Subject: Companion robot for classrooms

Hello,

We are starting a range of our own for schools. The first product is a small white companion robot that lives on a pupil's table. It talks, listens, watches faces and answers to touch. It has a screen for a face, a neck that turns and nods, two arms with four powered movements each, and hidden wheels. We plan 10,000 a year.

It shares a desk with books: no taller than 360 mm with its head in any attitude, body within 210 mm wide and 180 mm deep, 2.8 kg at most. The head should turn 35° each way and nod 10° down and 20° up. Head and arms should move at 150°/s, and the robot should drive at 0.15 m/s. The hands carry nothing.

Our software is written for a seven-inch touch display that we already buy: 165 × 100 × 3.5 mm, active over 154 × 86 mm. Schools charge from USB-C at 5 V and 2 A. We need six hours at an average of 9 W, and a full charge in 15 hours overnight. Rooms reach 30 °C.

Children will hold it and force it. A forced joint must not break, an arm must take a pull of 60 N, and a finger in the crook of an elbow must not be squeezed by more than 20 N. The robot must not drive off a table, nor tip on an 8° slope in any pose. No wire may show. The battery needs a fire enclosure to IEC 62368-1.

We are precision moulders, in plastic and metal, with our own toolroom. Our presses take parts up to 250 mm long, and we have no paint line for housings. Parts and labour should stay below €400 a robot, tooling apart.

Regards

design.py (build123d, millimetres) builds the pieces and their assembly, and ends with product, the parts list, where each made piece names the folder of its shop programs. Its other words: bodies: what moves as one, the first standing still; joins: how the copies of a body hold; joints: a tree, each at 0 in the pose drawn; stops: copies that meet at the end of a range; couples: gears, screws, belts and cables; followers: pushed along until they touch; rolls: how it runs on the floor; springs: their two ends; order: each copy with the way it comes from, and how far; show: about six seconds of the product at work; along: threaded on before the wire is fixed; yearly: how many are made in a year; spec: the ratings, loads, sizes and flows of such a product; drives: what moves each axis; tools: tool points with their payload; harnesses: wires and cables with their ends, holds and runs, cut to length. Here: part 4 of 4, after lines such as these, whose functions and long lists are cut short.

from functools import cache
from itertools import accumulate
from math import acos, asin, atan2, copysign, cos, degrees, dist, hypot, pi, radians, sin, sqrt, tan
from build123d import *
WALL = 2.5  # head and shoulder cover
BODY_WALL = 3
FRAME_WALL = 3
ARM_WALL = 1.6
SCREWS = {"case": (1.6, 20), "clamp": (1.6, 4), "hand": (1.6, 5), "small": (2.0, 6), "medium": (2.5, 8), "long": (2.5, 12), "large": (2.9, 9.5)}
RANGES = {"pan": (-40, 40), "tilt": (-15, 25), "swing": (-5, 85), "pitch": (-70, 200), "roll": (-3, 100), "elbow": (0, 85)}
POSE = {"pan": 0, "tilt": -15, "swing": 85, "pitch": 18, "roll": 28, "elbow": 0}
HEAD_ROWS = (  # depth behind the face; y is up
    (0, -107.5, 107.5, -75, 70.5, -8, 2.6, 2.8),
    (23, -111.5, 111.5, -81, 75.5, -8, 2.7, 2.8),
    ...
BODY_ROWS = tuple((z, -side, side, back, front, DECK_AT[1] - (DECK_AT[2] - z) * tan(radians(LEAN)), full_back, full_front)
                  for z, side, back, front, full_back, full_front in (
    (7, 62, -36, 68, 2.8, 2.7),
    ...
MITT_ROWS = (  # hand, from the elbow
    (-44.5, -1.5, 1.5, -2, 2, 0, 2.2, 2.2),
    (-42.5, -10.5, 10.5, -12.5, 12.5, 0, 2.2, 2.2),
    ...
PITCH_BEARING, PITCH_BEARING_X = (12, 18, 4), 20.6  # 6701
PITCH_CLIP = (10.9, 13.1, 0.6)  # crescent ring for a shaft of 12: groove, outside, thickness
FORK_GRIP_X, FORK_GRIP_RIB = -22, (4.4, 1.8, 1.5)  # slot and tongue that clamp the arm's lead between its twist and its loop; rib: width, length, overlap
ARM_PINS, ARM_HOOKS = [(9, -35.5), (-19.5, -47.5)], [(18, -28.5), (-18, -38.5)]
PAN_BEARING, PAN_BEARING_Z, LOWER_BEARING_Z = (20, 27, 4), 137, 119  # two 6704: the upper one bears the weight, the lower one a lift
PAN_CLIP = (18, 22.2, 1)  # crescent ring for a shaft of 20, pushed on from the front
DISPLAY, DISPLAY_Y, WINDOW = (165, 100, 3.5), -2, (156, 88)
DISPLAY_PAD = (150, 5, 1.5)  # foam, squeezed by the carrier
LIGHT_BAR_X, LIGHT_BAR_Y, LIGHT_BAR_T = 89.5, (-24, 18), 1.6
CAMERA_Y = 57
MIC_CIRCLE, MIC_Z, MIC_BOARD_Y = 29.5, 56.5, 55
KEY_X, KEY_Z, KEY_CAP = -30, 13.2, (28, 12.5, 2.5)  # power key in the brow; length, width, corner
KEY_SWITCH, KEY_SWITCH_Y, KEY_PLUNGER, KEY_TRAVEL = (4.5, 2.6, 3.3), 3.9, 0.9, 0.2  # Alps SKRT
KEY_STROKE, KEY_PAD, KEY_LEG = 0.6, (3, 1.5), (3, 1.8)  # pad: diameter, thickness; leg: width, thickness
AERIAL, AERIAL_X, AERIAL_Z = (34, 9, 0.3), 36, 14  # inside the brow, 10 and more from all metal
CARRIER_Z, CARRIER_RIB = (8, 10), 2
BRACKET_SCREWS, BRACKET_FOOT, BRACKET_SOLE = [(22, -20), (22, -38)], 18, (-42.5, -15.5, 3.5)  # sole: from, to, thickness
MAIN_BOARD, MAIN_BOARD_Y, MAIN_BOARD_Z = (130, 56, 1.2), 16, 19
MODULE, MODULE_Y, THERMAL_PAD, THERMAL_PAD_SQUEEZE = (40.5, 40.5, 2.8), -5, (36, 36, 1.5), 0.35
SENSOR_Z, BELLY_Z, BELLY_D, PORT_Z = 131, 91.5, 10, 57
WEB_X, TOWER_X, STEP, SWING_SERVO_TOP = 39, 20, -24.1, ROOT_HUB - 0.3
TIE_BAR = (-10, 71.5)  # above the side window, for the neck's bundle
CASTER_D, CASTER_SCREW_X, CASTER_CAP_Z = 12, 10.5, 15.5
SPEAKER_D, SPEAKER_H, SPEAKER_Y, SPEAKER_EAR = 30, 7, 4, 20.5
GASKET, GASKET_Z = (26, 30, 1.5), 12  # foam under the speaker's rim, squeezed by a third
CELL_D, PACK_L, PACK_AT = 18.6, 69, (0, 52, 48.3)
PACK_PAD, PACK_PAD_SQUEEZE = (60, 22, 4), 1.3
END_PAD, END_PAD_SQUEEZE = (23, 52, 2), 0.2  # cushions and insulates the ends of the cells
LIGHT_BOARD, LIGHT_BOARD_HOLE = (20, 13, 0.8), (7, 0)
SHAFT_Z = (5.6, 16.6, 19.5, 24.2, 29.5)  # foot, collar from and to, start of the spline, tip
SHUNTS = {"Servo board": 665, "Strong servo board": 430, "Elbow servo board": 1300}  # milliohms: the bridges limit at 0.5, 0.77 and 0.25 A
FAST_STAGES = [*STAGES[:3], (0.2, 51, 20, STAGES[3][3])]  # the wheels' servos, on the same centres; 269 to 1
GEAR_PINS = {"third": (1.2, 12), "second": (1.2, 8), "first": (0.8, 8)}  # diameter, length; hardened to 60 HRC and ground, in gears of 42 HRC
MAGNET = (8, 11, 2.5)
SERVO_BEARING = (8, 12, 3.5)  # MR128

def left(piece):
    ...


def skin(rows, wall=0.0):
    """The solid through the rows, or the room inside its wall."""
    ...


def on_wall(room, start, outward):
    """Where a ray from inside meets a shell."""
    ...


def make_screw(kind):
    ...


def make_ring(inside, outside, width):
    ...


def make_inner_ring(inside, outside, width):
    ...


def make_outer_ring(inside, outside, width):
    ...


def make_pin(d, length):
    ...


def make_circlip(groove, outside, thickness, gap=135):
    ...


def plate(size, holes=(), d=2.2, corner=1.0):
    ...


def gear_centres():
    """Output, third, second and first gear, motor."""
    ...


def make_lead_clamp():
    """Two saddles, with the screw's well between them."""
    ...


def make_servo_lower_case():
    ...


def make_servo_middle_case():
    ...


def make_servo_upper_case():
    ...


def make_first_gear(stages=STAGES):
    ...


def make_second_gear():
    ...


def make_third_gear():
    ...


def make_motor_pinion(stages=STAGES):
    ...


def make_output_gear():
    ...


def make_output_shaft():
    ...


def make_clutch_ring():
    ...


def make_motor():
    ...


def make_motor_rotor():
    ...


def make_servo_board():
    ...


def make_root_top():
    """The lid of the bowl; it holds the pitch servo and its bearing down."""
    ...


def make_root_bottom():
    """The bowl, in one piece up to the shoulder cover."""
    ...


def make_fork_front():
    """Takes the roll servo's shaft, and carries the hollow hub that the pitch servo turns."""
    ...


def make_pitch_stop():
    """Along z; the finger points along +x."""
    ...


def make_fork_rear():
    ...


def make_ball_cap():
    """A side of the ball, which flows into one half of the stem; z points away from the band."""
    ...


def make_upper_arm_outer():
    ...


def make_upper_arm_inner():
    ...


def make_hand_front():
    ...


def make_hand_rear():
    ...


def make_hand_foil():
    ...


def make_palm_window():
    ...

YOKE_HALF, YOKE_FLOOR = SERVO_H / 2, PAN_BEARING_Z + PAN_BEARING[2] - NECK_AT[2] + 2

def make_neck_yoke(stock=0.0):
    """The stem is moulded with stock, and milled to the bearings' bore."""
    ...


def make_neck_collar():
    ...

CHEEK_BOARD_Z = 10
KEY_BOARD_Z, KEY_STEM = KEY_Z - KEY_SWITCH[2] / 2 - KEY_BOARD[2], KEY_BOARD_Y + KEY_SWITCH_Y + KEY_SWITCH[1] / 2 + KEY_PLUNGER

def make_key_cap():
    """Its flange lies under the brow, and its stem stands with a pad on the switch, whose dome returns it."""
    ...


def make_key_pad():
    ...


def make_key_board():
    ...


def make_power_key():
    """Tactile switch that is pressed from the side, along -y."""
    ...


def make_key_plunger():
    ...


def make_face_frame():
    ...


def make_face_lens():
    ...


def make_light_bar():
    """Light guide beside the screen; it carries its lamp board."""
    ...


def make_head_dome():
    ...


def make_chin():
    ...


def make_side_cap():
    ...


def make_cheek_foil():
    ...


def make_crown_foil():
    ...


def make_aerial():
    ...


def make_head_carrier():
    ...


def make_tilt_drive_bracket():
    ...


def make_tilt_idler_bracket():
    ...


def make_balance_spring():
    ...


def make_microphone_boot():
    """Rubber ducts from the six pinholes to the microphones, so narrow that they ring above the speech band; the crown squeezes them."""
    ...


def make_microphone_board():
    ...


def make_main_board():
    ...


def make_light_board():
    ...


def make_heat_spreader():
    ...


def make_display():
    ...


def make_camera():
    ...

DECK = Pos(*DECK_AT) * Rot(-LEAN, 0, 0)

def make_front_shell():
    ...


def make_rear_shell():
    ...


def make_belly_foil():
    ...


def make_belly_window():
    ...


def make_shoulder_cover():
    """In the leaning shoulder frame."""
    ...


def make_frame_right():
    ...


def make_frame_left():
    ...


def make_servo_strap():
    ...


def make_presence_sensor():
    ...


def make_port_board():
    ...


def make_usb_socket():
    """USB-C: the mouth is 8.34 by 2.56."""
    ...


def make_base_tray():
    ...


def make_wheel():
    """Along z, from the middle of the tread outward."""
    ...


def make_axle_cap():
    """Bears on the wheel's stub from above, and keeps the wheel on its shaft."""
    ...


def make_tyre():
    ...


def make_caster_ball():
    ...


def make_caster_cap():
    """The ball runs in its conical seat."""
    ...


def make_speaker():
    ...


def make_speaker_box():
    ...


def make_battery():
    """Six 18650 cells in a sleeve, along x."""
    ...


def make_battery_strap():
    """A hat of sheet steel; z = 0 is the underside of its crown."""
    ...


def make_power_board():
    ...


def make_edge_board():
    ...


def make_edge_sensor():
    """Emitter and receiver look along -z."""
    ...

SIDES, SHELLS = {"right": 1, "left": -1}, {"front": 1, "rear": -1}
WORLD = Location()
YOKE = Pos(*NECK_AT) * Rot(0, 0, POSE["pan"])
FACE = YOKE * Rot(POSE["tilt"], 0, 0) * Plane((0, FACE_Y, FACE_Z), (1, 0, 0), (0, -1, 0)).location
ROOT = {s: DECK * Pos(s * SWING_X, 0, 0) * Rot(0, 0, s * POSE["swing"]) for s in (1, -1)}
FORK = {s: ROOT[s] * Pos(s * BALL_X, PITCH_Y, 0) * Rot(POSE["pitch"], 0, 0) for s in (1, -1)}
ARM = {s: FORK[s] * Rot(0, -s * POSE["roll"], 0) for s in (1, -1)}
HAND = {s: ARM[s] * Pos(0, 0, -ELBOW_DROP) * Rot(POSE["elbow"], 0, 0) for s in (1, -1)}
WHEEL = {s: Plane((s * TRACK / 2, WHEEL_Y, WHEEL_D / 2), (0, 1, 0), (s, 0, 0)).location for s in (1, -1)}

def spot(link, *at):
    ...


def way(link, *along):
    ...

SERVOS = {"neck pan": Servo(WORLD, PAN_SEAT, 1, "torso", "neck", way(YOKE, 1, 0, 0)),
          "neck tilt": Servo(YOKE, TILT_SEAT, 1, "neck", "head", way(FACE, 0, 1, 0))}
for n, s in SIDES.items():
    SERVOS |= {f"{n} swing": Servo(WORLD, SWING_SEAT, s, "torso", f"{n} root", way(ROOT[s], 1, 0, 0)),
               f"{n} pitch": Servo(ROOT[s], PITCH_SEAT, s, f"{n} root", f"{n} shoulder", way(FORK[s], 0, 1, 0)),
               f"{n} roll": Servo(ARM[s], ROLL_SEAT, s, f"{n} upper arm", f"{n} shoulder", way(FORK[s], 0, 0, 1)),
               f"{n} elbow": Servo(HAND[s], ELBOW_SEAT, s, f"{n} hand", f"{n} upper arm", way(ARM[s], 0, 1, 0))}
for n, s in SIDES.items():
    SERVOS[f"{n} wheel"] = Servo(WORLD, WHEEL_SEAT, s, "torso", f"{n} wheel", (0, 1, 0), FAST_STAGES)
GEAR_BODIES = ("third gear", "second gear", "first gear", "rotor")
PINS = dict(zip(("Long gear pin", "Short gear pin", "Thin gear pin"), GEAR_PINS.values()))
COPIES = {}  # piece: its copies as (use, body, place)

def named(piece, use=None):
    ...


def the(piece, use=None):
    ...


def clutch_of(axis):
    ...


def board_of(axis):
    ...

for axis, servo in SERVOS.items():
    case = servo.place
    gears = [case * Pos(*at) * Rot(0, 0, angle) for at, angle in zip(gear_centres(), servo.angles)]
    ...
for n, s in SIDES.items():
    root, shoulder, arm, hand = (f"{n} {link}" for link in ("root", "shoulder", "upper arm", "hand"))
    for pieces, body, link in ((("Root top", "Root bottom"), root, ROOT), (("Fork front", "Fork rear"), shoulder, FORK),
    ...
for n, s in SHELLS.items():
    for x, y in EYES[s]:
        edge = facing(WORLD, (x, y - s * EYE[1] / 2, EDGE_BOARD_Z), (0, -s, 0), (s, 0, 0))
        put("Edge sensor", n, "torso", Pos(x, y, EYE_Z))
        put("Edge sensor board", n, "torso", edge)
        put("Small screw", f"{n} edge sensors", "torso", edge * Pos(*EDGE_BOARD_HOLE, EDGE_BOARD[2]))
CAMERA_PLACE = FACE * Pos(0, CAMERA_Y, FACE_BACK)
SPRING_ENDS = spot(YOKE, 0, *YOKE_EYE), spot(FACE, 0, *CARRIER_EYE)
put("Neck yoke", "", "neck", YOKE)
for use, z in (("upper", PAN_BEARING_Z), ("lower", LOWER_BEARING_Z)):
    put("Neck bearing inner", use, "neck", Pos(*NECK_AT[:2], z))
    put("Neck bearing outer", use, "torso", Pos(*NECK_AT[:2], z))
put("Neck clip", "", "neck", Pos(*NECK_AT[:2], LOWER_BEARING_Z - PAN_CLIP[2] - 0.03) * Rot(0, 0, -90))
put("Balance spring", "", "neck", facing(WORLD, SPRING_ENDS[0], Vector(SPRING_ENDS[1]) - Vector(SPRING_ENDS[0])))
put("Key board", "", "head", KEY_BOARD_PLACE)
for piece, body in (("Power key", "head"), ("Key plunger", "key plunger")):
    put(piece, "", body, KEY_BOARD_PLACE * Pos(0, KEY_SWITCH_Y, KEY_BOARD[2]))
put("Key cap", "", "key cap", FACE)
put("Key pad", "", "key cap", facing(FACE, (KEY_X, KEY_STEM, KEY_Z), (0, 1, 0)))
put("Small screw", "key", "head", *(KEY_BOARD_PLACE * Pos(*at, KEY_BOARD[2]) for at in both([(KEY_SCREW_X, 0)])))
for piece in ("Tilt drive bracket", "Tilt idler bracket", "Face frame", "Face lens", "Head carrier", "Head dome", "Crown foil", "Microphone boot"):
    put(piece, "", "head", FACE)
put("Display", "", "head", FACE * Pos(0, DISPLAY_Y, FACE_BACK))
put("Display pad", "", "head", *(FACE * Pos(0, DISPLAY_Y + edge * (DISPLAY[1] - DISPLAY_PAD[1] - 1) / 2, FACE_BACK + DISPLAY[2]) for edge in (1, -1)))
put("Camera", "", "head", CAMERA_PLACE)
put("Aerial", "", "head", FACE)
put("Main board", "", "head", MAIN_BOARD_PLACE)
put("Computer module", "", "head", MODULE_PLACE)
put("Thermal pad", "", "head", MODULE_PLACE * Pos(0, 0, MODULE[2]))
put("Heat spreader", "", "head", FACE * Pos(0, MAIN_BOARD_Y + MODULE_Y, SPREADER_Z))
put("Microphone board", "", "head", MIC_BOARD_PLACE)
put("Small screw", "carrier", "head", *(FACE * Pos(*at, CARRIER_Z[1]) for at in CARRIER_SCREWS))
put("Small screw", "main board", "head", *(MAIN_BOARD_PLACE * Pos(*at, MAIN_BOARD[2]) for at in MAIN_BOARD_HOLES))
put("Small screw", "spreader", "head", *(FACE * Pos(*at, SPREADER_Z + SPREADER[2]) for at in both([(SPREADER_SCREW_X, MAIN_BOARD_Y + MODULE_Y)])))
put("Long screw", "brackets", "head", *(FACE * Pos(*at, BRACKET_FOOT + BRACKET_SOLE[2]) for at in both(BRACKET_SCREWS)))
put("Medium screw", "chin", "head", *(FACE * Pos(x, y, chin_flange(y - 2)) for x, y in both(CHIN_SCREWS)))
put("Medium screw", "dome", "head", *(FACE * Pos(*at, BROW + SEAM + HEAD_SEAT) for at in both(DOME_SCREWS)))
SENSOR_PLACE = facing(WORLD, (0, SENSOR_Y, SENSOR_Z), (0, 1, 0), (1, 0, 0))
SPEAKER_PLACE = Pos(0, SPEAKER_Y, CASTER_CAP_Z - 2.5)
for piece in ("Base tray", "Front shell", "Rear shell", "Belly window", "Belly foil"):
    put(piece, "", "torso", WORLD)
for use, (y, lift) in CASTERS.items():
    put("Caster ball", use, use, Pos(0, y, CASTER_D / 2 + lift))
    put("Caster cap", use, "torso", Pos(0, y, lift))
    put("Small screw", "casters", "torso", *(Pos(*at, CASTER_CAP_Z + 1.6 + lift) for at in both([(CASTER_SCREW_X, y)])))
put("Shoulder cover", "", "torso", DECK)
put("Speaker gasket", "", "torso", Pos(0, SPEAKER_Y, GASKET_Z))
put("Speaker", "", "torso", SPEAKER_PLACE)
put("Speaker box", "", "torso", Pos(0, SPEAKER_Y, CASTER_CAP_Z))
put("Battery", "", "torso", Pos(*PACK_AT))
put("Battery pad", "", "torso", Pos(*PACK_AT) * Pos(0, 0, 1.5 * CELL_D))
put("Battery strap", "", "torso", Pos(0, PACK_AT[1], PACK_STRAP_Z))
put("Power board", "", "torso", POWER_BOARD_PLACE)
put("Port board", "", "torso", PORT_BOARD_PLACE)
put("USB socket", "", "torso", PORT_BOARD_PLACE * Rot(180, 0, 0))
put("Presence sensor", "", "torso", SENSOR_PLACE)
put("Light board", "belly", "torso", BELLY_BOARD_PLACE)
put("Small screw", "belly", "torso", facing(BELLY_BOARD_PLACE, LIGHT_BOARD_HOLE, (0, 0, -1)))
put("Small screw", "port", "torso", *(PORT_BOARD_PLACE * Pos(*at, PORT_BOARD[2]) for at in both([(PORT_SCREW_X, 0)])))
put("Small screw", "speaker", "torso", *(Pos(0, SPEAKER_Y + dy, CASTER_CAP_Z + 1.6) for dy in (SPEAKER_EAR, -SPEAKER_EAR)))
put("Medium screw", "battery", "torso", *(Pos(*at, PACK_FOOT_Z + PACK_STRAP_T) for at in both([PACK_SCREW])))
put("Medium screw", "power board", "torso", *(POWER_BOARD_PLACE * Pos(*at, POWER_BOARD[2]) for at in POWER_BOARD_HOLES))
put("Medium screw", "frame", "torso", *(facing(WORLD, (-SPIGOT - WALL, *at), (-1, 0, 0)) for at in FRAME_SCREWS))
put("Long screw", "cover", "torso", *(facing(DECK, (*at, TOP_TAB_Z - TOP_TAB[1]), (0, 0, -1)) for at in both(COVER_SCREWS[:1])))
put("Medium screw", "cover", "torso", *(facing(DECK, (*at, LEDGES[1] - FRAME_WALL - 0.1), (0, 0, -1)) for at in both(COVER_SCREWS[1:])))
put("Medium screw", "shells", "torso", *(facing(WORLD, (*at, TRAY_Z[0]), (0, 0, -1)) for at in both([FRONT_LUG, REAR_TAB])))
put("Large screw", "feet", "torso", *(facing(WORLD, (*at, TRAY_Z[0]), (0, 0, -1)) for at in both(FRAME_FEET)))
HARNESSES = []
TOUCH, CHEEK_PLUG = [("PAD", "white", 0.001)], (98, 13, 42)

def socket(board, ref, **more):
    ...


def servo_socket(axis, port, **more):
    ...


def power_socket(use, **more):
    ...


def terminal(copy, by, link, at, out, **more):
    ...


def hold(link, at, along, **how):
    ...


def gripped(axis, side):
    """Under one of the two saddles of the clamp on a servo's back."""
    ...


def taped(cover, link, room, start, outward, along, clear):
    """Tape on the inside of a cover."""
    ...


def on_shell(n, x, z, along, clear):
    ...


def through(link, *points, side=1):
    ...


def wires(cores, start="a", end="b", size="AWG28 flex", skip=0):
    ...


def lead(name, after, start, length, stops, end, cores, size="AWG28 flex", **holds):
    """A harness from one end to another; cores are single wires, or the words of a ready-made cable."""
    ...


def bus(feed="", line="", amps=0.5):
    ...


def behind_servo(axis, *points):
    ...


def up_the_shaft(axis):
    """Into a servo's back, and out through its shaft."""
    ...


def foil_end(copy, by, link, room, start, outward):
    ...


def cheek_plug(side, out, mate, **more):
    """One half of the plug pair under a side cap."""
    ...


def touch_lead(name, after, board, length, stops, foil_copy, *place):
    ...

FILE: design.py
for n, s in SIDES.items():
    swing, pitch, roll, elbow, wheel = (f"{n} {kind}" for kind in ("swing", "pitch", "roll", "elbow", "wheel"))
    hand_light, cheek_light, letter = the("Light board", f"{n} hand"), the("Light board", f"{n} cheek"), n[0].upper()
    lead(swing, f"@{n} arm", power_socket(swing, after="@torso"), 80,
         through(WORLD, (25, -44, 66), (44, -41, 72), (52, -20, 73), side=s), servo_socket(swing, "in"), bus(f"{letter}1", letter, 1))
    lead(pitch, f"@{pitch} servo", servo_socket(swing, "out", after=f"@{swing} servo", fitted_in_place=True), 22,
         [*behind_servo(swing, (22, -4, -8)), "torso", 95, *behind_servo(swing, (7, -1, -4), (3, -1, -8)), *up_the_shaft(swing),
          *through(ROOT[s], (-8, -1, -14), (-14, -1, -9), (-14, 1, -3), side=s), "root", 22, *behind_servo(pitch, (22, 2, -8))],
         servo_socket(pitch, "in"), bus(), "AWG30 flex", torso=gripped(swing, -1), root=gripped(pitch, 1))
    lead(roll, f"Fork front {n}-1", power_socket(roll, after="@torso", fitted_in_place=True), 80,
         [*through(WORLD, (34, -43, 61), (47, -38, 65), (54, -12, 70), side=s), "torso", 100, *behind_servo(swing, (7, 1, -4), (3, 1, -8)), *up_the_shaft(swing),
          *through(ROOT[s], (-8, 8, -15), (-15, 11, -10), (-15, 15, -4), side=s), "root", 80, *behind_servo(pitch, (7, -1, -5), (3, -1, -10)), *up_the_shaft(pitch),
          "fork", 50 if s > 0 else 53, *through(ARM[s], (-15, -9, 2), (-11, -16, -5), (-5, -15, -9), side=s), "arm", 27, *behind_servo(roll, (19, 3, -1), (23, 6, -1.4), (27, 6, -5))],
         servo_socket(roll, "in"), bus(f"{letter}2", letter, 0.8), "AWG30 flex",
         torso=gripped(swing, 1), root=gripped(pitch, -1), arm=gripped(roll, 1),
         fork=hold(FORK[s], (s * FORK_GRIP_X, 0, 0), (1, 0, 0), by=f"Fork front {n}-1"))
    post_y, post_z = ARM_PINS[0]
    lead(elbow, f"@{elbow} servo", servo_socket(roll, "out", after=f"@{n} hand"), 50,
         [*through(ARM[s], (7, -17, -30), (13, -4, -35), side=s), "arm", 65, *through(ARM[s], (-7, 0, -36), side=s), *through(HAND[s], (-10, 5, 14), (-13.4, 8, 5), (-13.4, 7, -5), side=s),
          "hand", 22, *behind_servo(elbow, (20, s, -1.4), (23, 4, -6))], servo_socket(elbow, "in"), bus(), "AWG30 flex",
         arm=hold(ARM[s], (s * 4, post_y - 3, post_z), (1, 0, 0), tie=f"Upper arm outer {n}-1", after=f"@{n} hand"), hand=gripped(elbow, s))
    lead(f"{n} hand light", hand_light, servo_socket(elbow, "out", after=f"@{elbow} servo"), 50,
         through(HAND[s], (-16.5, -9, -25.5), (-11, -14.5, -28.5), (-4, -17, -31), side=s), socket(hand_light, "J1"), bus(amps=0.05))
    touch_lead(f"{n} hand", hand_light, hand_light, 70 if s > 0 else 60, through(HAND[s], (6, 8, -34), (16, 0, -30), (17, -9, -22), (10, -17, -13), side=s),
               the("Hand foil", n), HAND[s], skin(MITT_ROWS, ARM_WALL), (s * 6, 0, -12), (0, -1, 0))
    lead(wheel, f"@{n} wheel", power_socket(wheel, after="Power board-1"), 95,
         through(WORLD, (21.5, 26, 60), (21, 31.2, 47), (19, 20, 40), (17, -2, 41), (14, -13, 34), side=s), servo_socket(wheel, "in"), bus(f"W{letter}", "W", 0.76))
    lead(f"{n} cheek light", "@main board", socket("Main board-1", "J5" if s > 0 else "J6"), 75, through(FACE, (66, 2, 34), (84, 18, 20), side=s),
         socket(cheek_light, "J1"), [("VHEAD>VSERVO", "red", 0.05), ("CHEEKS>BUS", "yellow", 0.01), ("GND", "black", 0.05)])
    # The side cap parts from the face at a plug pair; its foil comes with the lead on
    cheek_foil, tail, touch, room = f"Cheek foil {n}-1", f"{n} cheek tail", f"{n} cheek touch", skin(HEAD_ROWS, WALL)
    lead(tail, cheek_light, socket(cheek_light, "J2", out=way(FACE, 0, 0, 1)), 20,
         [*through(FACE, (s * LIGHT_BAR_X + 4.4, -7, 17)), "board", 35, *through(FACE, (96, 11, 20), side=s)], cheek_plug(s, -1, f"{touch}.a"), TOUCH, "AWG30 flex",
         board=hold(FACE, (s * LIGHT_BAR_X + 2, 2, CHEEK_BOARD_Z + LIGHT_BOARD[2] + 0.5), (0, 1, 0), by="glue", on=cheek_light))
    lead(touch, cheek_foil, cheek_plug(s, 1, f"{tail}.b", after=f"@{n} side cap"), 60,
         [*through(FACE, (97, 10, 60), (97, -5, 65), (99, -20, 60), side=s), "cap", 45, *through(FACE, (101, -22, 30), (99, -8, 31), side=s)],
         foil_end(cheek_foil, "lead", FACE, room, (0, -4, 35), (s, 0, 0)), TOUCH, "AWG30 flex",
         cap=taped(f"Side cap {n}-1", FACE, room, (0, -24, 46), (s, 0, 0), (0, 0, -1), 0.5))

HEAD_CORES = [("VHEAD", "red", 0.8), ("GND", "black", 0.8), ("HEADRX", "green", 0.01), ("HEADTX", "blue", 0.01), ("AUDIOP", "white", 0.01), ("AUDION", "grey", 0.01),
              ("KEY", "orange", 0.001)]
HARNESSES.append({
    "name": "Neck", "after": "@neck tilt servo",
    "ends": {"body": power_socket("neck", after="@torso", fitted_in_place=True), "tilt": servo_socket("neck tilt", "in"), "head": socket("Main board-1", "J1", after="@face")},
    "holds": {"frame": hold(WORLD, (FRAME_WALL + 1.7 - WEB_X, *TIE_BAR), (0, 1, 0), tie="Frame left-1", after="@neck"),
              "yoke": hold(YOKE, (-13.6, -6.5, -17), (-0.3, -1, 0.5), tie="Neck yoke-1")},
    "runs": [["body", 70, *through(WORLD, (-4, -42, 66), (-19, -33, 74)), "frame", 155, *through(WORLD, (-26, 5, 68), (-8, 6, 68)), *up_the_shaft("neck pan"),
              *through(YOKE, (0, 0, -33), (-2, 2, -22), (-10, 1, -19)), "yoke"],
             ["yoke", 55, *through(YOKE, (-19, -18, 0), (-20, -17, 15)), "tilt"],
             {"via": ["yoke", 120, *through(YOKE, (-20, -14, -8), (-24, -4, 5)), *through(FACE, (-30, -40, 50), (-43, -12, 41)), "head"], "cover": "twisted"}],
    "wires": wires(HEAD_CORES, "body", "head") + wires(bus("T", "N", 0.76), "body", "tilt", skip=len(HEAD_CORES))})


def shell_harness(n, runs, holds, **others):
    """All that a shell carries, but for the charging port, goes to one plug: its three edge sensors, and other ends with three cores each."""
    eyes = {name: (socket(board, "J1", keyed="the three sensors are alike; the branches differ in length"),
                   [("VEDGE", "red", 0.02), (f"EDGE{n[0]}{name[0]}>EDGE".upper(), "white", 0.001), ("LAMP", "black", 0.02)])
            for name, board in zip(("middle", "right", "left"), named("Edge sensor board", n))}
    branches = eyes | others
    HARNESSES.append({"name": f"{n.title()} shell", "after": the("Small screw", f"{n} edge sensors"), "holds": holds, "runs": runs,
                      "ends": {"body": power_socket(f"{n} shell", after="@torso" if others else "@rear shell")} | {name: end for name, (end, _) in branches.items()},
                      "wires": [wire for k, (name, (_, cores)) in enumerate(branches.items()) for wire in wires(cores, "body", name, "AWG30 flex", 3 * k)]})


shell_harness("front", [["body", 100, *through(WORLD, (-10, -24, 66), (-18, 10, 78), (-19, 32, 86)), "split", 38, *through(WORLD, (-30, 66, 88)), "chest", 24, "skirt"],
                        ["split", 32, *through(WORLD, (-22, 64, 92)), "belly"], ["split", 70, *through(WORLD, (-22, 56, 102), (-8, 42, 114), (-2, 35, 124)), "presence"],
                        ["skirt", 65, *through(WORLD, (-44, 72, 48), (-58, 54, 56)), "left"], ["skirt", 55, *through(WORLD, (-20, 81, 44), (-6, 78, 54)), "middle"],
                        ["skirt", 75, *through(WORLD, (-18, 85, 41), (0, 85, 42)), "hip", 65, *through(WORLD, (48, 70, 52), (59, 54, 56)), "right"]],
              {"split": hold(WORLD, (-22, 48, 89), (-0.2, 1, 0)), "chest": on_shell("front", -33, 76, (0, 0, -1), 1.6),
               "skirt": on_shell("front", -33, 54, (0, 0, -1), 1.6), "hip": on_shell("front", 30, 47, (1, 0, 0.1), 1)},
              belly=(socket(the("Light board", "belly"), "J1"), bus("P", "N", 0.05)),
              presence=(terminal("Presence sensor-1", "JST SH 3", SENSOR_PLACE, (0, 0, -9), (0, 0, -1), row=[1, 0, 0], keyed="label on the lead"),
                        [("+3V3", "red", 0.001), ("PIR", "white", 0.001), ("GND", "black", 0.001)]))
shell_harness("rear", [["body", 85, *through(WORLD, (30, -55, 50), (30, -51, 76), (40, -54, 78)), "back"],
                       ["back", 65, *through(WORLD, (50, -52, 46), (60, -32, 56)), "right"], ["back", 75, *through(WORLD, (30, -62, 39), (14, -53, 44), (5, -50, 54)), "middle"],
                       ["back", 95, *through(WORLD, (28, -65, 38), (0, -65, 39)), "hip", 65, *through(WORLD, (-52, -52, 50), (-60, -32, 56)), "left"]],
              {"back": on_shell("rear", 40, 56, (0, 0, -1), 1.6), "hip": on_shell("rear", -36, 41, (-1, 0, 0.1), 1)})

lead("neck pan", "@neck pan servo", power_socket("neck pan", after="@torso"), 55, through(WORLD, (16, -26, 68), (6, -18, 76)), servo_socket("neck pan", "in"), bus("P", "N"))
lead("battery", "Power board-1", terminal("Battery-1", "lead", Pos(*PACK_AT), (-26, -CELL_D, CELL_D), (0, -1, 0), row=[1, 0, 0], pitch=2), 50,
     through(WORLD, (-22, 20, 70), (-8, 17, 75)), power_socket("battery"), [("PACK", "red", 4), ("NTC", "white", 0.001), ("GND", "black", 4)], "AWG20 silicone")
lead("speaker", "Speaker-1", terminal("Speaker-1", "solder", SPEAKER_PLACE, (0, -6, SPEAKER_H), (0, 0, 1), row=[1, 0, 0], pitch=2), 18,
     ["seal", 80, *through(WORLD, (8, 2, 42.8), (27, 22, 42), (29.5, 31.2, 47), (29.5, 27, 59))],
     power_socket("speaker", after="Power board-1"), [("SPKP", "red", 0.4), ("SPKN", "black", 0.4)],
     seal=hold(WORLD, (0, SPEAKER_Y - 9, CASTER_CAP_Z + 22), (0, 0, 1), by="glue", on="Speaker box-1", after="Speaker box-1"))
lead("charging", "@port", power_socket("port", after="@rear shell"), 95, through(WORLD, (-32, -55, 48), (-38, -52, 72), (-22, -50, 80), (-13, -46, 66)), socket("Port board-1", "J2"),
     [("VCHARGE", "red", 1), ("NTC", "white", 0.001), ("PLUGGED", "blue", 0.001), ("GND", "black", 1)], "AWG26 flex")
touch_lead("belly", "Belly foil-1", the("Light board", "belly"), 25, through(WORLD, (14, 70, 84)), "Belly foil-1", WORLD, skin(BODY_ROWS, BODY_WALL), (16, 0, BELLY_Z - 12), (0, 1, 0))

lead("microphones", "@main board", socket("Main board-1", "J4"), 110, through(FACE, (38, 38, 47), (10, 22, 52)), socket("Microphone board-1", "J1"),
     [(net, colour, 0.01) for net, colour in zip("GND PDMCLK GND PDM0 PDM1 PDM2 CROWN +3V3".split(), "black yellow black green blue grey white red".split())])
lead("power key", "@main board", socket("Main board-1", "J8"), 45, through(FACE, (-37, 47, 36)), socket("Key board-1", "J1"), [("KEY", "white", 0.001), ("GND", "black", 0.001)])
touch_lead("crown", "Crown foil-1", "Microphone board-1", 60, through(FACE, (-14, 61, MIC_Z + 14), (10, 61, MIC_Z + 18)), "Crown foil-1", FACE, skin(HEAD_ROWS, WALL), (10, 0, MIC_Z), (0, 1, 0))
lead("display", "@main board", terminal("Display-1", "FFC 30", FACE, (71, MAIN_BOARD_Y, CARRIER_Z[0] + 0.8), (1, 0, 0), row=way(FACE, 0, 1, 0)), 27,
     through(FACE, (77.5, MAIN_BOARD_Y, 15)), socket("Main board-1", "J2"), {"kind": "FFC 30-way 0.5 pitch", "amps": 0.2})
lead("camera", "@main board", terminal("Camera-1", "lead", CAMERA_PLACE, (0, 0, 4.5), (0, 0, 1), row=way(FACE, -1, 0, 0)), 24,
     through(FACE, (0, CAMERA_Y - 2.5, 18)), socket("Main board-1", "J3"), {"kind": "FFC 16-way 0.5 pitch", "amps": 0.1})
AERIAL_FEED = on_wall(skin(HEAD_ROWS, WALL), (AERIAL_X, 0, AERIAL_Z), (0, 1, 0)) - Vector(0, AERIAL[2], 0)
lead("aerial", "@main board", terminal("Aerial-1", "lead", FACE, AERIAL_FEED, (0, -1, 0)), 32,
     [*through(FACE, (33, 53, 17)), "rib", 72, *through(FACE, (0, 47, 25), (-22, 45, 25), (-39, 39, 24))],
     socket("Main board-1", "J7", exit=way(FACE, 0, 1, 0)), {"kind": "coax", "d": 0.81, "amps": 0.01},
     rib=hold(FACE, (18, DISPLAY_Y + DISPLAY[1] / 2 - 1.2, BRACKET_FOOT + 0.5), (-1, 0, 0), by="tape", on="Head carrier-1"))


# ---------------------------------------------------------------- order of assembly

def step(copies, link=WORLD, *along, travel=40):
    copies = [copies] if isinstance(copies, str) else copies
    return {"put": copies, "from": way(link, *along), "travel": travel} if along else {"put": copies}


def group(name, *steps):
    return {"group": name, "steps": list(steps)}


def servo_order(axis):
    """Pins, gears and shaft are greased before the upper case goes on."""
    *gears, pinion = SERVOS[axis].gears
    mine = lambda *pieces: [copy for piece in pieces for copy in named(piece, axis)]
    above = lambda copies: step(copies, SERVOS[axis].place, 0, 0, 1, travel=30)
    below = lambda copies: step(copies, SERVOS[axis].place, 0, 0, -1, travel=30)
    return [group(f"{axis} output", step(mine("Output shaft")), below(mine(clutch_of(axis))), below(mine("Output gear"))),
            group(f"{axis} servo", step(mine("Servo middle case")), below(mine("Motor", "Motor rotor")),
                  above(mine(pinion, *PINS)), above(f"@{axis} output"), *(above(mine(gear)) for gear in gears),
                  above(mine("Servo bearing inner", "Servo bearing outer")), above(mine("Servo upper case")),
                  below(mine("Encoder magnet")), below(mine(board_of(axis))), below(mine("Servo lower case")), below(mine("Case screw")))]


def clamp_order(axis):
    return [step(the(piece, axis), SERVOS[axis].place, 0, 0, -1, travel=15) for piece in ("Lead clamp", "Clamp screw")]


def arm_order(n, s):
    inside = (the("Hand foil", n), the("Palm window", n), the("Light board", f"{n} hand"), f"@{n} elbow drive")
    return [group(f"{n} elbow drive", step(f"@{n} elbow servo"), *clamp_order(f"{n} elbow")),
            group(f"{n} hand", step(f"Hand rear {n}-1"), *(step(copy, HAND[s], 0, 1, 0) for copy in (*inside, f"Hand front {n}-1", named("Hand screw", n)))),
            group(f"{n} shoulder", step(f"@{n} roll servo"), step(f"Fork front {n}-1", FORK[s], 0, 1, 0), step(f"Fork rear {n}-1", FORK[s], 0, -1, 0),
                  step(named("Small screw", f"{n} shoulder"), FORK[s], 0, -1, 0), *clamp_order(f"{n} roll"),
                  *(step(cap, FORK[s], 0, y, 0) for cap, y in zip(named("Ball cap", n), (1, -1))),
                  step([the("Shoulder bearing inner", n), the("Shoulder bearing outer", n)], FORK[s], -s, 0, 0), step(the("Shoulder circlip", n), ROOT[s], 0, 0, 1),
                  step(the("Pitch stop", n), FORK[s], -s, 0, 0)),
            group(f"{n} arm", step(f"Upper arm outer {n}-1"), step(f"@{n} shoulder", ARM[s], -s, 0, 0, travel=60), step(f"@{n} hand", ARM[s], -s, 0, 0, travel=60),
                  step(f"Upper arm inner {n}-1", ARM[s], -s, 0, 0, travel=60),
                  step(f"@{n} pitch servo", ROOT[s], -s, 0, 0), *clamp_order(f"{n} pitch"),
                  step(f"Root bottom {n}-1", ROOT[s], 0, 0, -1, travel=32), step(f"Root top {n}-1", ROOT[s], 0, 0, 1), step(named("Small screw", f"{n} root"), ROOT[s], 0, 0, 1),
                  step(f"@{n} swing servo", ROOT[s], 0, 0, -1, travel=20), *clamp_order(f"{n} swing"))]


def edge_sensor_order(n):
    return [step(copies, WORLD, 0, -SHELLS[n], 0, travel=80) for copies in (*(f"@{board}".lower() for board in named("Edge sensor board", n)), named("Small screw", f"{n} edge sensors"))]


def from_behind(copies, travel=40):
    return step(copies, FACE, 0, 0, 1, travel=travel)


def from_above(copies, travel=70):
    return step(copies, WORLD, 0, 0, 1, travel=travel)


ORDER = [
    *(part for axis in SERVOS for part in servo_order(axis)),
    *(part for n, s in SIDES.items() for part in arm_order(n, s)),
    *(part for n, s in SIDES.items() for part in (
        group(f"{n} wheel", step(the("Wheel", n)), step(the("Tyre", n), WORLD, s, 0, 0)),  # the tyre is moulded on, not pushed on
        group(f"{n} drive", step(f"@{n} wheel servo"), step(f"@{n} wheel", WORLD, s, 0, 0)))),
    group("neck", step("Neck yoke-1"), step("@neck tilt servo", YOKE, -1, 0, 0), step("Tilt drive bracket-1", YOKE, 1, 0, 0), step("Tilt idler bracket-1", YOKE, -1, 0, 0),
          *(step(copies, YOKE, s, 0, 0) for n, s in SIDES.items() for copies in (f"Neck collar {n}-1", named("Small screw", f"{n} collar")))),
    *(group(board.lower(), step(board), step(sensor, place, 0, 0, -1))
      for board, sensor, (_, _, place) in zip(named("Edge sensor board"), named("Edge sensor"), COPIES["Edge sensor board"])),
    group("front shell", step("Front shell-1"), step("Belly window-1", WORLD, 0, 1, 0), step(["Presence sensor-1", "Belly foil-1", the("Light board", "belly")], WORLD, 0, -1, 0, travel=80),
          step(named("Small screw", "belly"), WORLD, 0, -1, 0, travel=80), *edge_sensor_order("front")),
    group("torso", step("Frame right-1"), step(["@neck pan servo", *named("Neck bearing inner"), *named("Neck bearing outer")], WORLD, -1, 0, 0),
          step("Frame left-1", WORLD, -1, 0, 0), step(named("Medium screw", "frame"), WORLD, -1, 0, 0),
          *(step(copies, WORLD, s, 0, 0) for n, s in SIDES.items()
            for copies in (f"@{n} arm", the("Servo strap", f"{n} swing"), named("Medium screw", f"{n} swing"))),
          step("Shoulder cover-1", DECK, 0, 0, 1), step(named("Medium screw", "cover"), DECK, 0, 0, -1, travel=130),
          from_above("@neck"), step("Neck clip-1", WORLD, 0, 1, 0, travel=70), step("@front shell", WORLD, 0, 0.15, -1, travel=150),
          step(named("Long screw", "cover"), DECK, 0, 0, -1, travel=130)),
    group("main board", step("Main board-1"), from_behind("Computer module-1"), from_behind("Thermal pad-1")),
    group("key", step("Key board-1"), from_behind(["Power key-1", "Key plunger-1"])),
    group("key cap", step("Key cap-1"), step("Key pad-1", FACE, 0, -1, 0)),
    group("face", step("Face frame-1"), step("Face lens-1", FACE, 0, 0, -1), from_behind(["Display-1", "Camera-1", *named("Light bar")]),
          from_behind([the("Light board", f"{n} cheek") for n in SIDES]), from_behind(named("Small screw", "cheeks")),
          *({"put": [copy], "path": [way(FACE, 0, -3.2, 0), way(FACE, 0, 0, 30)]} for copy in ("Aerial-1", "@key cap")),
          from_behind("@key"), from_behind(named("Small screw", "key")),
          from_behind(named("Display pad")), from_behind("Head carrier-1"), from_behind(named("Small screw", "carrier")), from_behind("@main board"),
          from_behind(named("Small screw", "main board")), from_behind("Heat spreader-1"), from_behind(named("Small screw", "spreader"))),
    group("microphones", step("Microphone board-1"), step("Microphone boot-1", FACE, 0, 1, 0)),
    group("dome", step("Head dome-1"), step("Crown foil-1", FACE, 0, -1, -1, travel=80), step("@microphones", FACE, 0, 0, -1, travel=80)),
    *(group(f"{n} side cap", step(f"Side cap {n}-1"), step(f"Cheek foil {n}-1", FACE, -s, 0, 0)) for n, s in SIDES.items()),
    group("port", step("Port board-1"), step("USB socket-1", WORLD, 0, -1, 0)),
    group("rear shell", step("Rear shell-1"), step("@port", WORLD, 0, 1, 0, travel=90), step(named("Small screw", "port"), WORLD, 0, 1, 0, travel=90),
          *edge_sensor_order("rear")),
    group("battery", step("Battery-1"), from_above("Battery pad-1"), *(step(the("Battery end pad", n), WORLD, s, 0, 0) for n, s in SIDES.items())),
    step("Base tray-1"), from_above("Speaker gasket-1"),
    from_above([*named("Caster ball"), "Speaker-1"]), from_above([*named("Caster cap"), "Speaker box-1"]),
    from_above([copy for use in ("casters", "speaker") for copy in named("Small screw", use)]),
    *(from_above(copies) for n in SIDES for copies in (f"@{n} drive", the("Servo strap", f"{n} wheel"), named("Medium screw", f"{n} wheel"),
                                                        the("Axle cap", n), named("Medium screw", f"{n} axle"))),
    from_above("@battery"), from_above("Battery strap-1"), from_above(named("Medium screw", "battery")),
    from_above("Power board-1"), from_above(named("Medium screw", "power board")),
    from_above("@torso", 90), step(named("Large screw"), WORLD, 0, 0, -1, travel=15),
    step("@face", FACE, 0, 1, -1, travel=80), from_behind(named("Long screw", "brackets"), 20), step("Balance spring-1", FACE, 0, 1, 0, travel=8),
    *(step(f"Chin {n}-1", FACE, s, 0, 0.2, travel=100) for n, s in SIDES.items()), from_behind(named("Medium screw", "chin"), 15),
    from_behind("@dome", 90), from_behind(named("Medium screw", "dome"), 15),
    *(step(f"@{n} side cap", FACE, s, 0, 0) for n, s in SIDES.items()),
    {"put": ["@rear shell"], "path": [way(DECK, 0, -1.2, -1.1), [0, -100, 0]]},
    step(named("Medium screw", "shells"), WORLD, 0, 0, -1, travel=15),
]


def copies(piece, shape):
    return [place * shape for _, _, place in COPIES[piece]]


if __name__ == "__main__":
    assembly = Compound(children=[
        *copies("Base tray", make_base_tray()),  # Base tray
        *copies("Front shell", make_front_shell()),  # Front shell
        *copies("Rear shell", make_rear_shell()),  # Rear shell
        *copies("Shoulder cover", make_shoulder_cover()),  # Shoulder cover
        *copies("Belly window", make_belly_window()),  # Belly window
        *copies("Frame right", make_frame_right()),  # Frame right
        *copies("Frame left", make_frame_left()),  # Frame left
        *copies("Servo strap", make_servo_strap()),  # Servo strap
        *copies("Wheel", make_wheel()),  # Wheel
        *copies("Tyre", make_tyre()),  # Tyre
        *copies("Axle cap", make_axle_cap()),  # Axle cap
        *copies("Caster ball", make_caster_ball()),  # Caster ball
        *copies("Caster cap", make_caster_cap()),  # Caster cap
        *copies("Speaker", make_speaker()),  # Speaker
        *copies("Speaker gasket", make_ring(*GASKET)),  # Speaker gasket
        *copies("Speaker box", make_speaker_box()),  # Speaker box
        *copies("Battery", make_battery()),  # Battery
        *copies("Battery pad", plate(PACK_PAD)),  # Battery pad
        *copies("Battery end pad", plate(END_PAD)),  # Battery end pad
        *copies("Battery strap", make_battery_strap()),  # Battery strap
        *copies("Power board", make_power_board()),  # Power board
        *copies("Power key", make_power_key()),  # Power key
        *copies("Key plunger", make_key_plunger()),  # Key plunger
        *copies("Key board", make_key_board()),  # Key board
        *copies("Key cap", make_key_cap()),  # Key cap
        *copies("Key pad", make_key_pad()),  # Key pad
        *copies("Port board", make_port_board()),  # Port board
        *copies("USB socket", make_usb_socket()),  # USB socket
        *copies("Presence sensor", make_presence_sensor()),  # Presence sensor
        *copies("Light board", make_light_board()),  # Light board
        *copies("Neck yoke", make_neck_yoke()),  # Neck yoke
        *copies("Edge sensor board", make_edge_board()),  # Edge sensor board
        *copies("Edge sensor", make_edge_sensor()),  # Edge sensor
        *copies("Neck collar right", make_neck_collar()),  # Neck collar right
        *copies("Neck collar left", left(make_neck_collar())),  # Neck collar left

        *copies("Neck bearing inner", make_inner_ring(*PAN_BEARING)),  # Neck bearing inner
        *copies("Neck bearing outer", make_outer_ring(*PAN_BEARING)),  # Neck bearing outer
        *copies("Neck clip", make_circlip(*PAN_CLIP)),  # Neck clip
        *copies("Balance spring", make_balance_spring()),  # Balance spring
        *copies("Tilt drive bracket", make_tilt_drive_bracket()),  # Tilt drive bracket
        *copies("Tilt idler bracket", make_tilt_idler_bracket()),  # Tilt idler bracket
        *copies("Face frame", make_face_frame()),  # Face frame
        *copies("Face lens", make_face_lens()),  # Face lens
        *copies("Light bar", make_light_bar()),  # Light bar
        *copies("Display", make_display()),  # Display
        *copies("Display pad", plate(DISPLAY_PAD)),  # Display pad
        *copies("Camera", make_camera()),  # Camera
        *copies("Head carrier", make_head_carrier()),  # Head carrier
        *copies("Main board", make_main_board()),  # Main board
        *copies("Heat spreader", make_heat_spreader()),  # Heat spreader
        *copies("Microphone board", make_microphone_board()),  # Microphone board
        *copies("Microphone boot", make_microphone_boot()),  # Microphone boot
        *copies("Head dome", make_head_dome()),  # Head dome
        *copies("Computer module", plate(MODULE)),  # Computer module
        *copies("Thermal pad", plate(THERMAL_PAD)),  # Thermal pad
        *copies("Aerial", make_aerial()),  # Aerial
        *copies("Chin right", make_chin()),  # Chin right
        *copies("Chin left", left(make_chin())),  # Chin left
        *copies("Side cap right", make_side_cap()),  # Side cap right
        *copies("Side cap left", left(make_side_cap())),  # Side cap left
        *copies("Root top right", make_root_top()),  # Root top right
        *copies("Root top left", left(make_root_top())),  # Root top left
        *copies("Root bottom right", make_root_bottom()),  # Root bottom right
        *copies("Root bottom left", left(make_root_bottom())),  # Root bottom left
        *copies("Fork front right", make_fork_front()),  # Fork front right
        *copies("Fork front left", left(make_fork_front())),  # Fork front left
        *copies("Fork rear right", make_fork_rear()),  # Fork rear right
        *copies("Fork rear left", left(make_fork_rear())),  # Fork rear left
        *copies("Upper arm outer right", make_upper_arm_outer()),  # Upper arm outer right
        *copies("Upper arm outer left", left(make_upper_arm_outer())),  # Upper arm outer left
        *copies("Upper arm inner right", make_upper_arm_inner()),  # Upper arm inner right
        *copies("Upper arm inner left", left(make_upper_arm_inner())),  # Upper arm inner left
        *copies("Hand front right", make_hand_front()),  # Hand front right
        *copies("Hand front left", left(make_hand_front())),  # Hand front left
        *copies("Hand rear right", make_hand_rear()),  # Hand rear right
        *copies("Hand rear left", left(make_hand_rear())),  # Hand rear left
        *copies("Hand foil", make_hand_foil()),  # Hand foil
        *copies("Belly foil", make_belly_foil()),  # Belly foil
        *copies("Crown foil", make_crown_foil()),  # Crown foil
        *copies("Cheek foil right", make_cheek_foil()),  # Cheek foil right
        *copies("Cheek foil left", left(make_cheek_foil())),  # Cheek foil left
        *copies("Ball cap", make_ball_cap()),  # Ball cap
        *copies("Pitch stop", make_pitch_stop()),  # Pitch stop
        *copies("Palm window", make_palm_window()),  # Palm window
        *copies("Shoulder bearing inner", make_inner_ring(*PITCH_BEARING)),  # Shoulder bearing inner
        *copies("Shoulder bearing outer", make_outer_ring(*PITCH_BEARING)),  # Shoulder bearing outer
        *copies("Shoulder circlip", make_circlip(*PITCH_CLIP)),  # Shoulder circlip
        *copies("Servo lower case", make_servo_lower_case()),  # Servo lower case
        *copies("Servo middle case", make_servo_middle_case()),  # Servo middle case
        *copies("Servo upper case", make_servo_upper_case()),  # Servo upper case
        *copies("Lead clamp", make_lead_clamp()),  # Lead clamp
        *copies("Servo board", make_servo_board()),  # Servo board
        *copies("Strong servo board", make_servo_board()),  # Strong servo board
        *copies("Elbow servo board", make_servo_board()),  # Elbow servo board
        *copies("Motor", make_motor()),  # Motor
        *copies("Motor rotor", make_motor_rotor()),  # Motor rotor
        *copies("Motor pinion", make_motor_pinion()),  # Motor pinion
        *copies("First gear", make_first_gear()),  # First gear
        *copies("Second gear", make_second_gear()),  # Second gear
        *copies("Third gear", make_third_gear()),  # Third gear
        *copies("Output gear", make_output_gear()),  # Output gear
        *copies("Output shaft", make_output_shaft()),  # Output shaft
        *copies("Fast first gear", make_first_gear(FAST_STAGES)),  # Fast first gear
        *copies("Fast motor pinion", make_motor_pinion(FAST_STAGES)),  # Fast motor pinion
        *copies("Long gear pin", make_pin(*GEAR_PINS["third"])),  # Long gear pin
        *copies("Short gear pin", make_pin(*GEAR_PINS["second"])),  # Short gear pin
        *copies("Thin gear pin", make_pin(*GEAR_PINS["first"])),  # Thin gear pin
        *copies("Clutch ring", make_clutch_ring()),  # Clutch ring
        *copies("Tilt clutch ring", make_clutch_ring()),  # Tilt clutch ring
        *copies("Encoder magnet", make_ring(MAGNET[0] + 0.04, *MAGNET[1:])),  # Encoder magnet
        *copies("Servo bearing inner", make_inner_ring(*SERVO_BEARING)),  # Servo bearing inner
        *copies("Servo bearing outer", make_outer_ring(*SERVO_BEARING)),  # Servo bearing outer
        *copies("Case screw", make_screw("case")),  # Case screw
        *copies("Clamp screw", make_screw("clamp")),  # Clamp screw
        *copies("Hand screw", make_screw("hand")),  # Hand screw
        *copies("Small screw", make_screw("small")),  # Small screw
        *copies("Medium screw", make_screw("medium")),  # Medium screw
        *copies("Long screw", make_screw("long")),  # Long screw
        *copies("Large screw", make_screw("large")),  # Large screw
    ])


# ---------------------------------------------------------------- the product

WHITE, BLACK, GREY, MILKY = "#f2f2f4 plastic", "black plastic", "dark grey plastic", "#e9eef5 plastic"


def made(material, finish, *names):
    return {name: {"folder": name.lower().replace(" ", "_"), "material": material, "finish": finish} for name in names}


def pairs(*names):
    return [f"{name} {n}" for name in names for n in SIDES]


def bought(name, material, finish, grams, **more):
    return {"bought": name, "material": material, "finish": finish, "grams": grams, **more}


PIECES = {
    **made("PC-ABS", WHITE, "Head dome", "Ball cap", "Key cap",
           *pairs("Chin", "Side cap", "Neck collar", "Root top", "Root bottom", "Upper arm outer", "Upper arm inner", "Hand front", "Hand rear")),
    **made("PC-ABS", BLACK, "Face frame"),
    **made("PC-ABS V0", WHITE, "Front shell", "Rear shell", "Shoulder cover"),  # with the tray, the battery's fire enclosure
    **made("PC-ABS V0", "light grey plastic", "Base tray"),
    **made("PC", "clear", "Face lens"),  # hard-coated; the black frame behind it is its border
    **made("PC", MILKY, "Belly window", "Palm window", "Light bar"),
    **made("ABS", GREY, "Wheel", "Speaker box"),
    **made("TPE", "black rubber", "Tyre"),
    **made("rubber EPDM", "black rubber", "Microphone boot"),
    **made("PA6-GF30", WHITE, *pairs("Fork front", "Fork rear")),
    **made("PA6-GF30", GREY, *pairs("Frame"), "Neck yoke", "Head carrier", "Tilt drive bracket", "Tilt idler bracket", "Pitch stop"),
    **made("PA6-GF30", BLACK, "Servo lower case", "Servo middle case", "Servo upper case", "Lead clamp"),
    **made("acetal (POM)", "white plastic", "Caster cap", "Axle cap"),
    **made("PA6", "white plastic", "Motor pinion", "Fast motor pinion"),
    **made("alloy steel 42CrMo4", "steel", "First gear", "Fast first gear", "Second gear", "Third gear", "Output gear"),
    **made("stainless steel 303", "steel", "Output shaft"),
    **made("galvanised steel DX51D", "zinc steel", "Servo strap", "Battery strap"),
    **made("aluminium 6063-T6", "black aluminium", "Heat spreader"),
    **made("spring steel", "steel", "Balance spring"),
    **made("FR4", "green plastic", *SHUNTS, "Power board", "Main board", "Microphone board", "Light board", "Edge sensor board", "Port board", "Key board"),
    **{name: bought("coreless DC motor 1015 with knurled shaft, 7.4 V, 24000 rpm, 2.2 mN m and 0.76 A at stall", "steel", "steel", grams)
       for name, grams in (("Motor", 5.6), ("Motor rotor", 0.06))},
    "Clutch ring": bought("tolerance ring 8 x 9 x 3, slips at 0.7 N m", "spring steel", "steel", 0.1),
    "Tilt clutch ring": bought("tolerance ring 8 x 9 x 3, slips at 1 N m", "spring steel", "steel", 0.1),
    "Encoder magnet": bought("ring magnet 11 x 8 x 2.5, magnetised across", "NdFeB", "nickel", 0.8),
    **{f"{use} bearing {ring}": bought(f"ball bearing {name}", "bearing steel 100Cr6", "steel", grams * share)
       for use, name, grams in (("Servo", "MR128ZZ", 1), ("Shoulder", "6701ZZ", 3), ("Neck", "6704ZZ", 6)) for ring, share in (("inner", 0.4), ("outer", 0.6))},
    "Shoulder circlip": bought("crescent retaining clip for a shaft of 12", "spring steel", "blackened steel", 0.13, flexible=True),
    "Neck clip": bought("crescent retaining clip for a shaft of 20", "spring steel", "blackened steel", 0.7, flexible=True),
    **{name: bought(f"hardened dowel pin {d} x {length}, 60 HRC, ground to Ra 0.2", "bearing steel 100Cr6", "steel", round(0.0062 * d * d * length, 2))
       for name, (d, length) in PINS.items()},
    "Caster ball": {"bought": f"BALL {CASTER_D}"},
    **{f"{kind.title()} screw": {"bought": f"TAPPING {d:g}x{length:g}"} for kind, (d, length) in SCREWS.items()},
    "Display": bought("7 inch 1024 x 600 display with touch glass, logic 3.3 V and 1.8 V, LED backlight 12.8 V 0.1 A, 1.5 W", "glass", "black plastic", 160),
    "Display pad": bought("self-adhesive foam strip 150 x 5 x 1.5", "foam", "black foam", 0.2),
    "Camera": bought("camera module 5 megapixel, 8.5 x 8.5, 2.8 V and 1.8 V", "plastic", "black plastic", 1),
    "Computer module": bought("Android smart module 40.5 x 40.5 with Wi-Fi and Bluetooth, 3.8 V 2.5 W", "steel", "nickel", 10),
    "Thermal pad": bought("thermal pad 36 x 36 x 1.5, self-adhesive", "silicone", "light blue rubber", 3),
    "Aerial": bought("self-adhesive flexible Wi-Fi aerial 34 x 9 with U.FL lead", "plastic", "black plastic", 0.5, flexible=True),
    "Presence sensor": bought("passive infrared sensor module with lens, 10 mm, 3.3 V", "plastic", "#d4d6d8 plastic", 2),
    "Speaker": bought("loudspeaker 30 mm, 8 ohm 2 W", "steel", "black plastic", 12),
    "Speaker gasket": bought("self-adhesive foam ring 30 x 26 x 1.5", "foam", "black foam", 0.04),
    "Battery": bought("lithium-ion battery pack 2S3P 18650, 7.4 V 9 Ah, with protection board, fuse and 100k NTC thermistor (B 4100)", "steel", "blue plastic", 305),
    "Battery pad": bought("self-adhesive foam pad 60 x 22 x 4", "foam", "black foam", 0.8),
    "Battery end pad": bought("self-adhesive rubber pad 52 x 23 x 2, faced with insulating fibre", "rubber", "black rubber", 2.8),
    # The foils, like the aerial, are soft and take the shape of their shells; they do not spring
    **{name: bought("self-adhesive copper foil tape, 25 wide", "copper", "copper", grams, flexible=True)
       for name, grams in (("Hand foil", 0.2), ("Belly foil", 1), ("Crown foil", 0.8))},
    **{name: bought("self-adhesive copper foil electrode 42 x 25 with lead", "copper", "copper", 0.8, flexible=True) for name in pairs("Cheek foil")},
    **{name: bought("side-push tactile switch 4.5 x 3.4 with locating pegs, 1.6 N, 0.2 travel, 12 V 50 mA", "plastic", "black plastic", grams)
       for name, grams in (("Power key", 0.1), ("Key plunger", 0.01))},
    "Key pad": bought("self-adhesive silicone pad 3 x 1.5, 50 Shore A", "silicone", "black rubber", 0.01),
    "Edge sensor": bought("infrared reflex sensor ITR20001/T", "plastic", "black plastic", 0.3),
    "USB socket": bought("USB-C socket, upright, 5 V 3 A", "steel", "nickel", 1),
}

BODIES = {"torso": []}
for piece, placed in COPIES.items():
    for k, (_, body, _) in enumerate(placed, 1):
        BODIES.setdefault(body, []).append(f"{piece}-{k}")


def hinge(name, on, moves, link, at, axis):
    joint = {"name": name, "type": "hinge", "on": on, "moves": moves, "at": spot(link, *at), "axis": way(link, *axis)}
    kind = name.split()[-1]
    return joint | ({"range": [end - POSE[kind] for end in RANGES[kind]]} if kind in RANGES else {})


AXES = [hinge("neck pan", "torso", "neck", YOKE, (0, 0, YOKE_FLOOR), (0, 0, 1)), hinge("neck tilt", "neck", "head", YOKE, (0, 0, 0), (1, 0, 0))]
for n, s in SIDES.items():
    AXES += [hinge(f"{n} swing", "torso", f"{n} root", ROOT[s], (0, 0, 0), (0, 0, s)),
             hinge(f"{n} pitch", f"{n} root", f"{n} shoulder", FORK[s], (0, 0, 0), (1, 0, 0)),
             hinge(f"{n} roll", f"{n} shoulder", f"{n} upper arm", ARM[s], (0, 0, 0), (0, -s, 0)),
             hinge(f"{n} elbow", f"{n} upper arm", f"{n} hand", HAND[s], (0, 0, 0), (1, 0, 0)),
             hinge(f"{n} wheel", "torso", f"{n} wheel", WHEEL[s], (0, 0, 0), (0, 0, -s))]

JOINTS, COUPLES, DRIVES, JOINS = list(AXES), [], [], []
for joint in AXES:
    axis = joint["name"]
    servo, clutch = SERVOS[axis], clutch_of(axis)
    sense = round(way(servo.place.inverse(), *joint["axis"])[2]) * (1 if servo.case == joint["on"] else -1)
    chain = [axis, *(f"{axis} {body}" for body in GEAR_BODIES)]
    wheels = [the(piece, axis) for piece in ("Output gear", *servo.gears)]
    for k, (_, wheel, pinion, _) in enumerate(servo.stages):
        JOINTS.append(hinge(chain[k + 1], servo.case, chain[k + 1], servo.place, (*gear_centres()[k + 1], SHAFT_Z[2]), (0, 0, 1)))
        COUPLES.append({"follows": chain[k + 1], "drive": chain[k], "ratio": -wheel / pinion * (1 if k else sense), "between": [wheels[k + 1], wheels[k]]})
    # Joints: 2.2 mN m x 575 x 0.72 = 0.91 N m at stall (0.76 A), a third of it without end.
    # The boards' shunts hold all but the tilt to 0.5 A, and the elbows, which close on the upper arms, to 0.25 A: 11 to 16 N on a finger.
    # Wheels: 2.2 mN m x 269 x 0.72 = 0.43 N m; 460 degrees a second is 0.2 m/s.
    peak = {"tilt": 0.9, "elbow": 0.3}.get(axis.split()[-1], 0.6)
    rating = {"rated": 0.08, "peak": 0.4, "speed": 460} if servo.stages is FAST_STAGES else {"rated": 0.3, "peak": peak, "speed": 200}
    DRIVES.append({"joint": axis, "by": [the("Motor", axis), the("Motor rotor", axis)], **rating})
    # The clutch ring grips by its spring waves and slips under overload, where a press fit would not
    JOINS += [[copy, the(other, axis), how] for piece, other, how in (
        (servo.gears[-1], "Motor rotor", "press"), ("Motor", board_of(axis), "solder"), (clutch, "Output shaft", "press"), ("Output gear", clutch, "press"),
        ("Encoder magnet", "Output shaft", "glue"), ("Servo bearing inner", "Output shaft", "glue"), ("Servo bearing outer", "Servo upper case", "press"),
        *((part, "Servo middle case", "press") for part in ("Motor", *PINS))) for copy in named(piece, axis)]
JOINTS += [{"name": use, "type": "ball", "on": "torso", "moves": use, "at": spot(place, 0, 0, 0), "axis": [0, 0, 1], "slack": True} for use, _, place in COPIES["Caster ball"]]
JOINTS += [{"name": body, "type": "slide", "on": "head", "moves": body, "at": spot(FACE, KEY_X, KEY_STEM, KEY_Z), "axis": way(FACE, 0, -1, 0), "range": [0, travel], **more}
           for body, travel, more in (("key cap", KEY_STROKE, {"holds_by": "hand"}), ("key plunger", KEY_TRAVEL, {}))]

for n in SIDES:
    JOINS += [*([cap, f"{fork} {n}-1", "press"] for cap, fork in zip(named("Ball cap", n), ("Fork front", "Fork rear"))),
              [the("Tyre", n), the("Wheel", n), "overmould"], [f"Upper arm inner {n}-1", f"Upper arm outer {n}-1", "snap"],
              [f"Side cap {n}-1", "Head dome-1", "snap"], ["Rear shell-1", f"Frame {n}-1", "snap"], [the("Light bar", n), "Face frame-1", "glue"],
              [the("Hand foil", n), f"Hand rear {n}-1", "glue"], [f"Cheek foil {n}-1", f"Side cap {n}-1", "glue"]]
JOINS += [["Face lens-1", "Face frame-1", "glue"], ["Display-1", "Face lens-1", "glue"], ["Camera-1", "Face frame-1", "glue"], ["Aerial-1", "Face frame-1", "glue"],
          ["Computer module-1", "Main board-1", "solder"], ["Thermal pad-1", "Computer module-1", "glue"],
          ["Microphone boot-1", "Microphone board-1", "glue"], *([the(f"Servo {part} case", "neck tilt"), "Neck yoke-1", "press"] for part in ("lower", "middle", "upper")),
          ["Speaker gasket-1", "Base tray-1", "glue"], ["Belly window-1", "Front shell-1", "glue"], ["Presence sensor-1", "Front shell-1", "glue"],
          ["USB socket-1", "Port board-1", "solder"], ["Power key-1", "Key board-1", "solder"], ["Key pad-1", "Key cap-1", "glue"],
          *([*pair, "solder"] for pair in zip(named("Edge sensor"), named("Edge sensor board"))),
          *([cushion, "Battery-1", "glue"] for cushion in ("Battery pad-1", *named("Battery end pad"))),
          ["Crown foil-1", "Head dome-1", "glue"], ["Belly foil-1", "Front shell-1", "glue"], *([strip, "Display-1", "glue"] for strip in named("Display pad"))]


def gesture(seconds, pan, tilt, right, left, **more):
    """Angles from each axis's own zero; an arm is swing, pitch, roll, elbow."""
    arms = {f"{n} {kind}": angle - POSE[kind] for n, angles in zip(SIDES, (right, left)) for kind, angle in zip(("swing", "pitch", "roll", "elbow"), angles)}
    return {"move": {"neck pan": pan - POSE["pan"], "neck tilt": tilt - POSE["tilt"], **arms, **more}, "seconds": seconds}


REST = (0, 0, 23, 20)
product = {
    "name": "Tabletop companion robot",
    "yearly": 10000,
    "pieces": PIECES,
    "bodies": BODIES,
    "joins": JOINS,
    "joints": JOINTS,
    "couples": COUPLES,
    "drives": DRIVES,
    "stops": [{"joint": "key cap", "at": KEY_STROKE, "between": ["Key cap-1", "Key board-1"]}],
    "followers": [{"joint": "key plunger", "between": ["Key plunger-1", "Key pad-1"], "toward": -1}],
    "springs": [{"copy": "Balance spring-1", "from": ["neck", SPRING_ENDS[0]], "to": ["head", SPRING_ENDS[1]]}],
    "tools": [{"on": f"Hand front {n}-1", "at": spot(HAND[s], 0, 0, MITT_ROWS[0][0]), "payload_kg": 0} for n, s in SIDES.items()],
    "rolls": {"along": [0, 1, 0], "wheels": [[f"{n} wheel", the("Tyre", n)] for n in SIDES]},
    "harnesses": HARNESSES,
    "order": ORDER,
    "show": [gesture(1.2, 0, 10, REST, REST),
             gesture(1.2, 0, 18, (0, 0, 75, 40), (0, 0, 75, 40), roll=160),
             gesture(0.9, 25, 10, (10, 110, 40, 55), REST),
             gesture(0.5, 25, 10, (10, 110, 40, 10), REST),
             gesture(0.9, -25, 10, REST, (10, 110, 40, 55)),
             gesture(0.5, -25, 10, REST, (10, 110, 40, 10)),
             gesture(1.3, 0, POSE["tilt"], *2 * [[POSE[kind] for kind in ("swing", "pitch", "roll", "elbow")]], roll=0)],
    "spec": {"grams": 2500, "volts": 7.4, "watts": 9, "run_hours": 6},
}
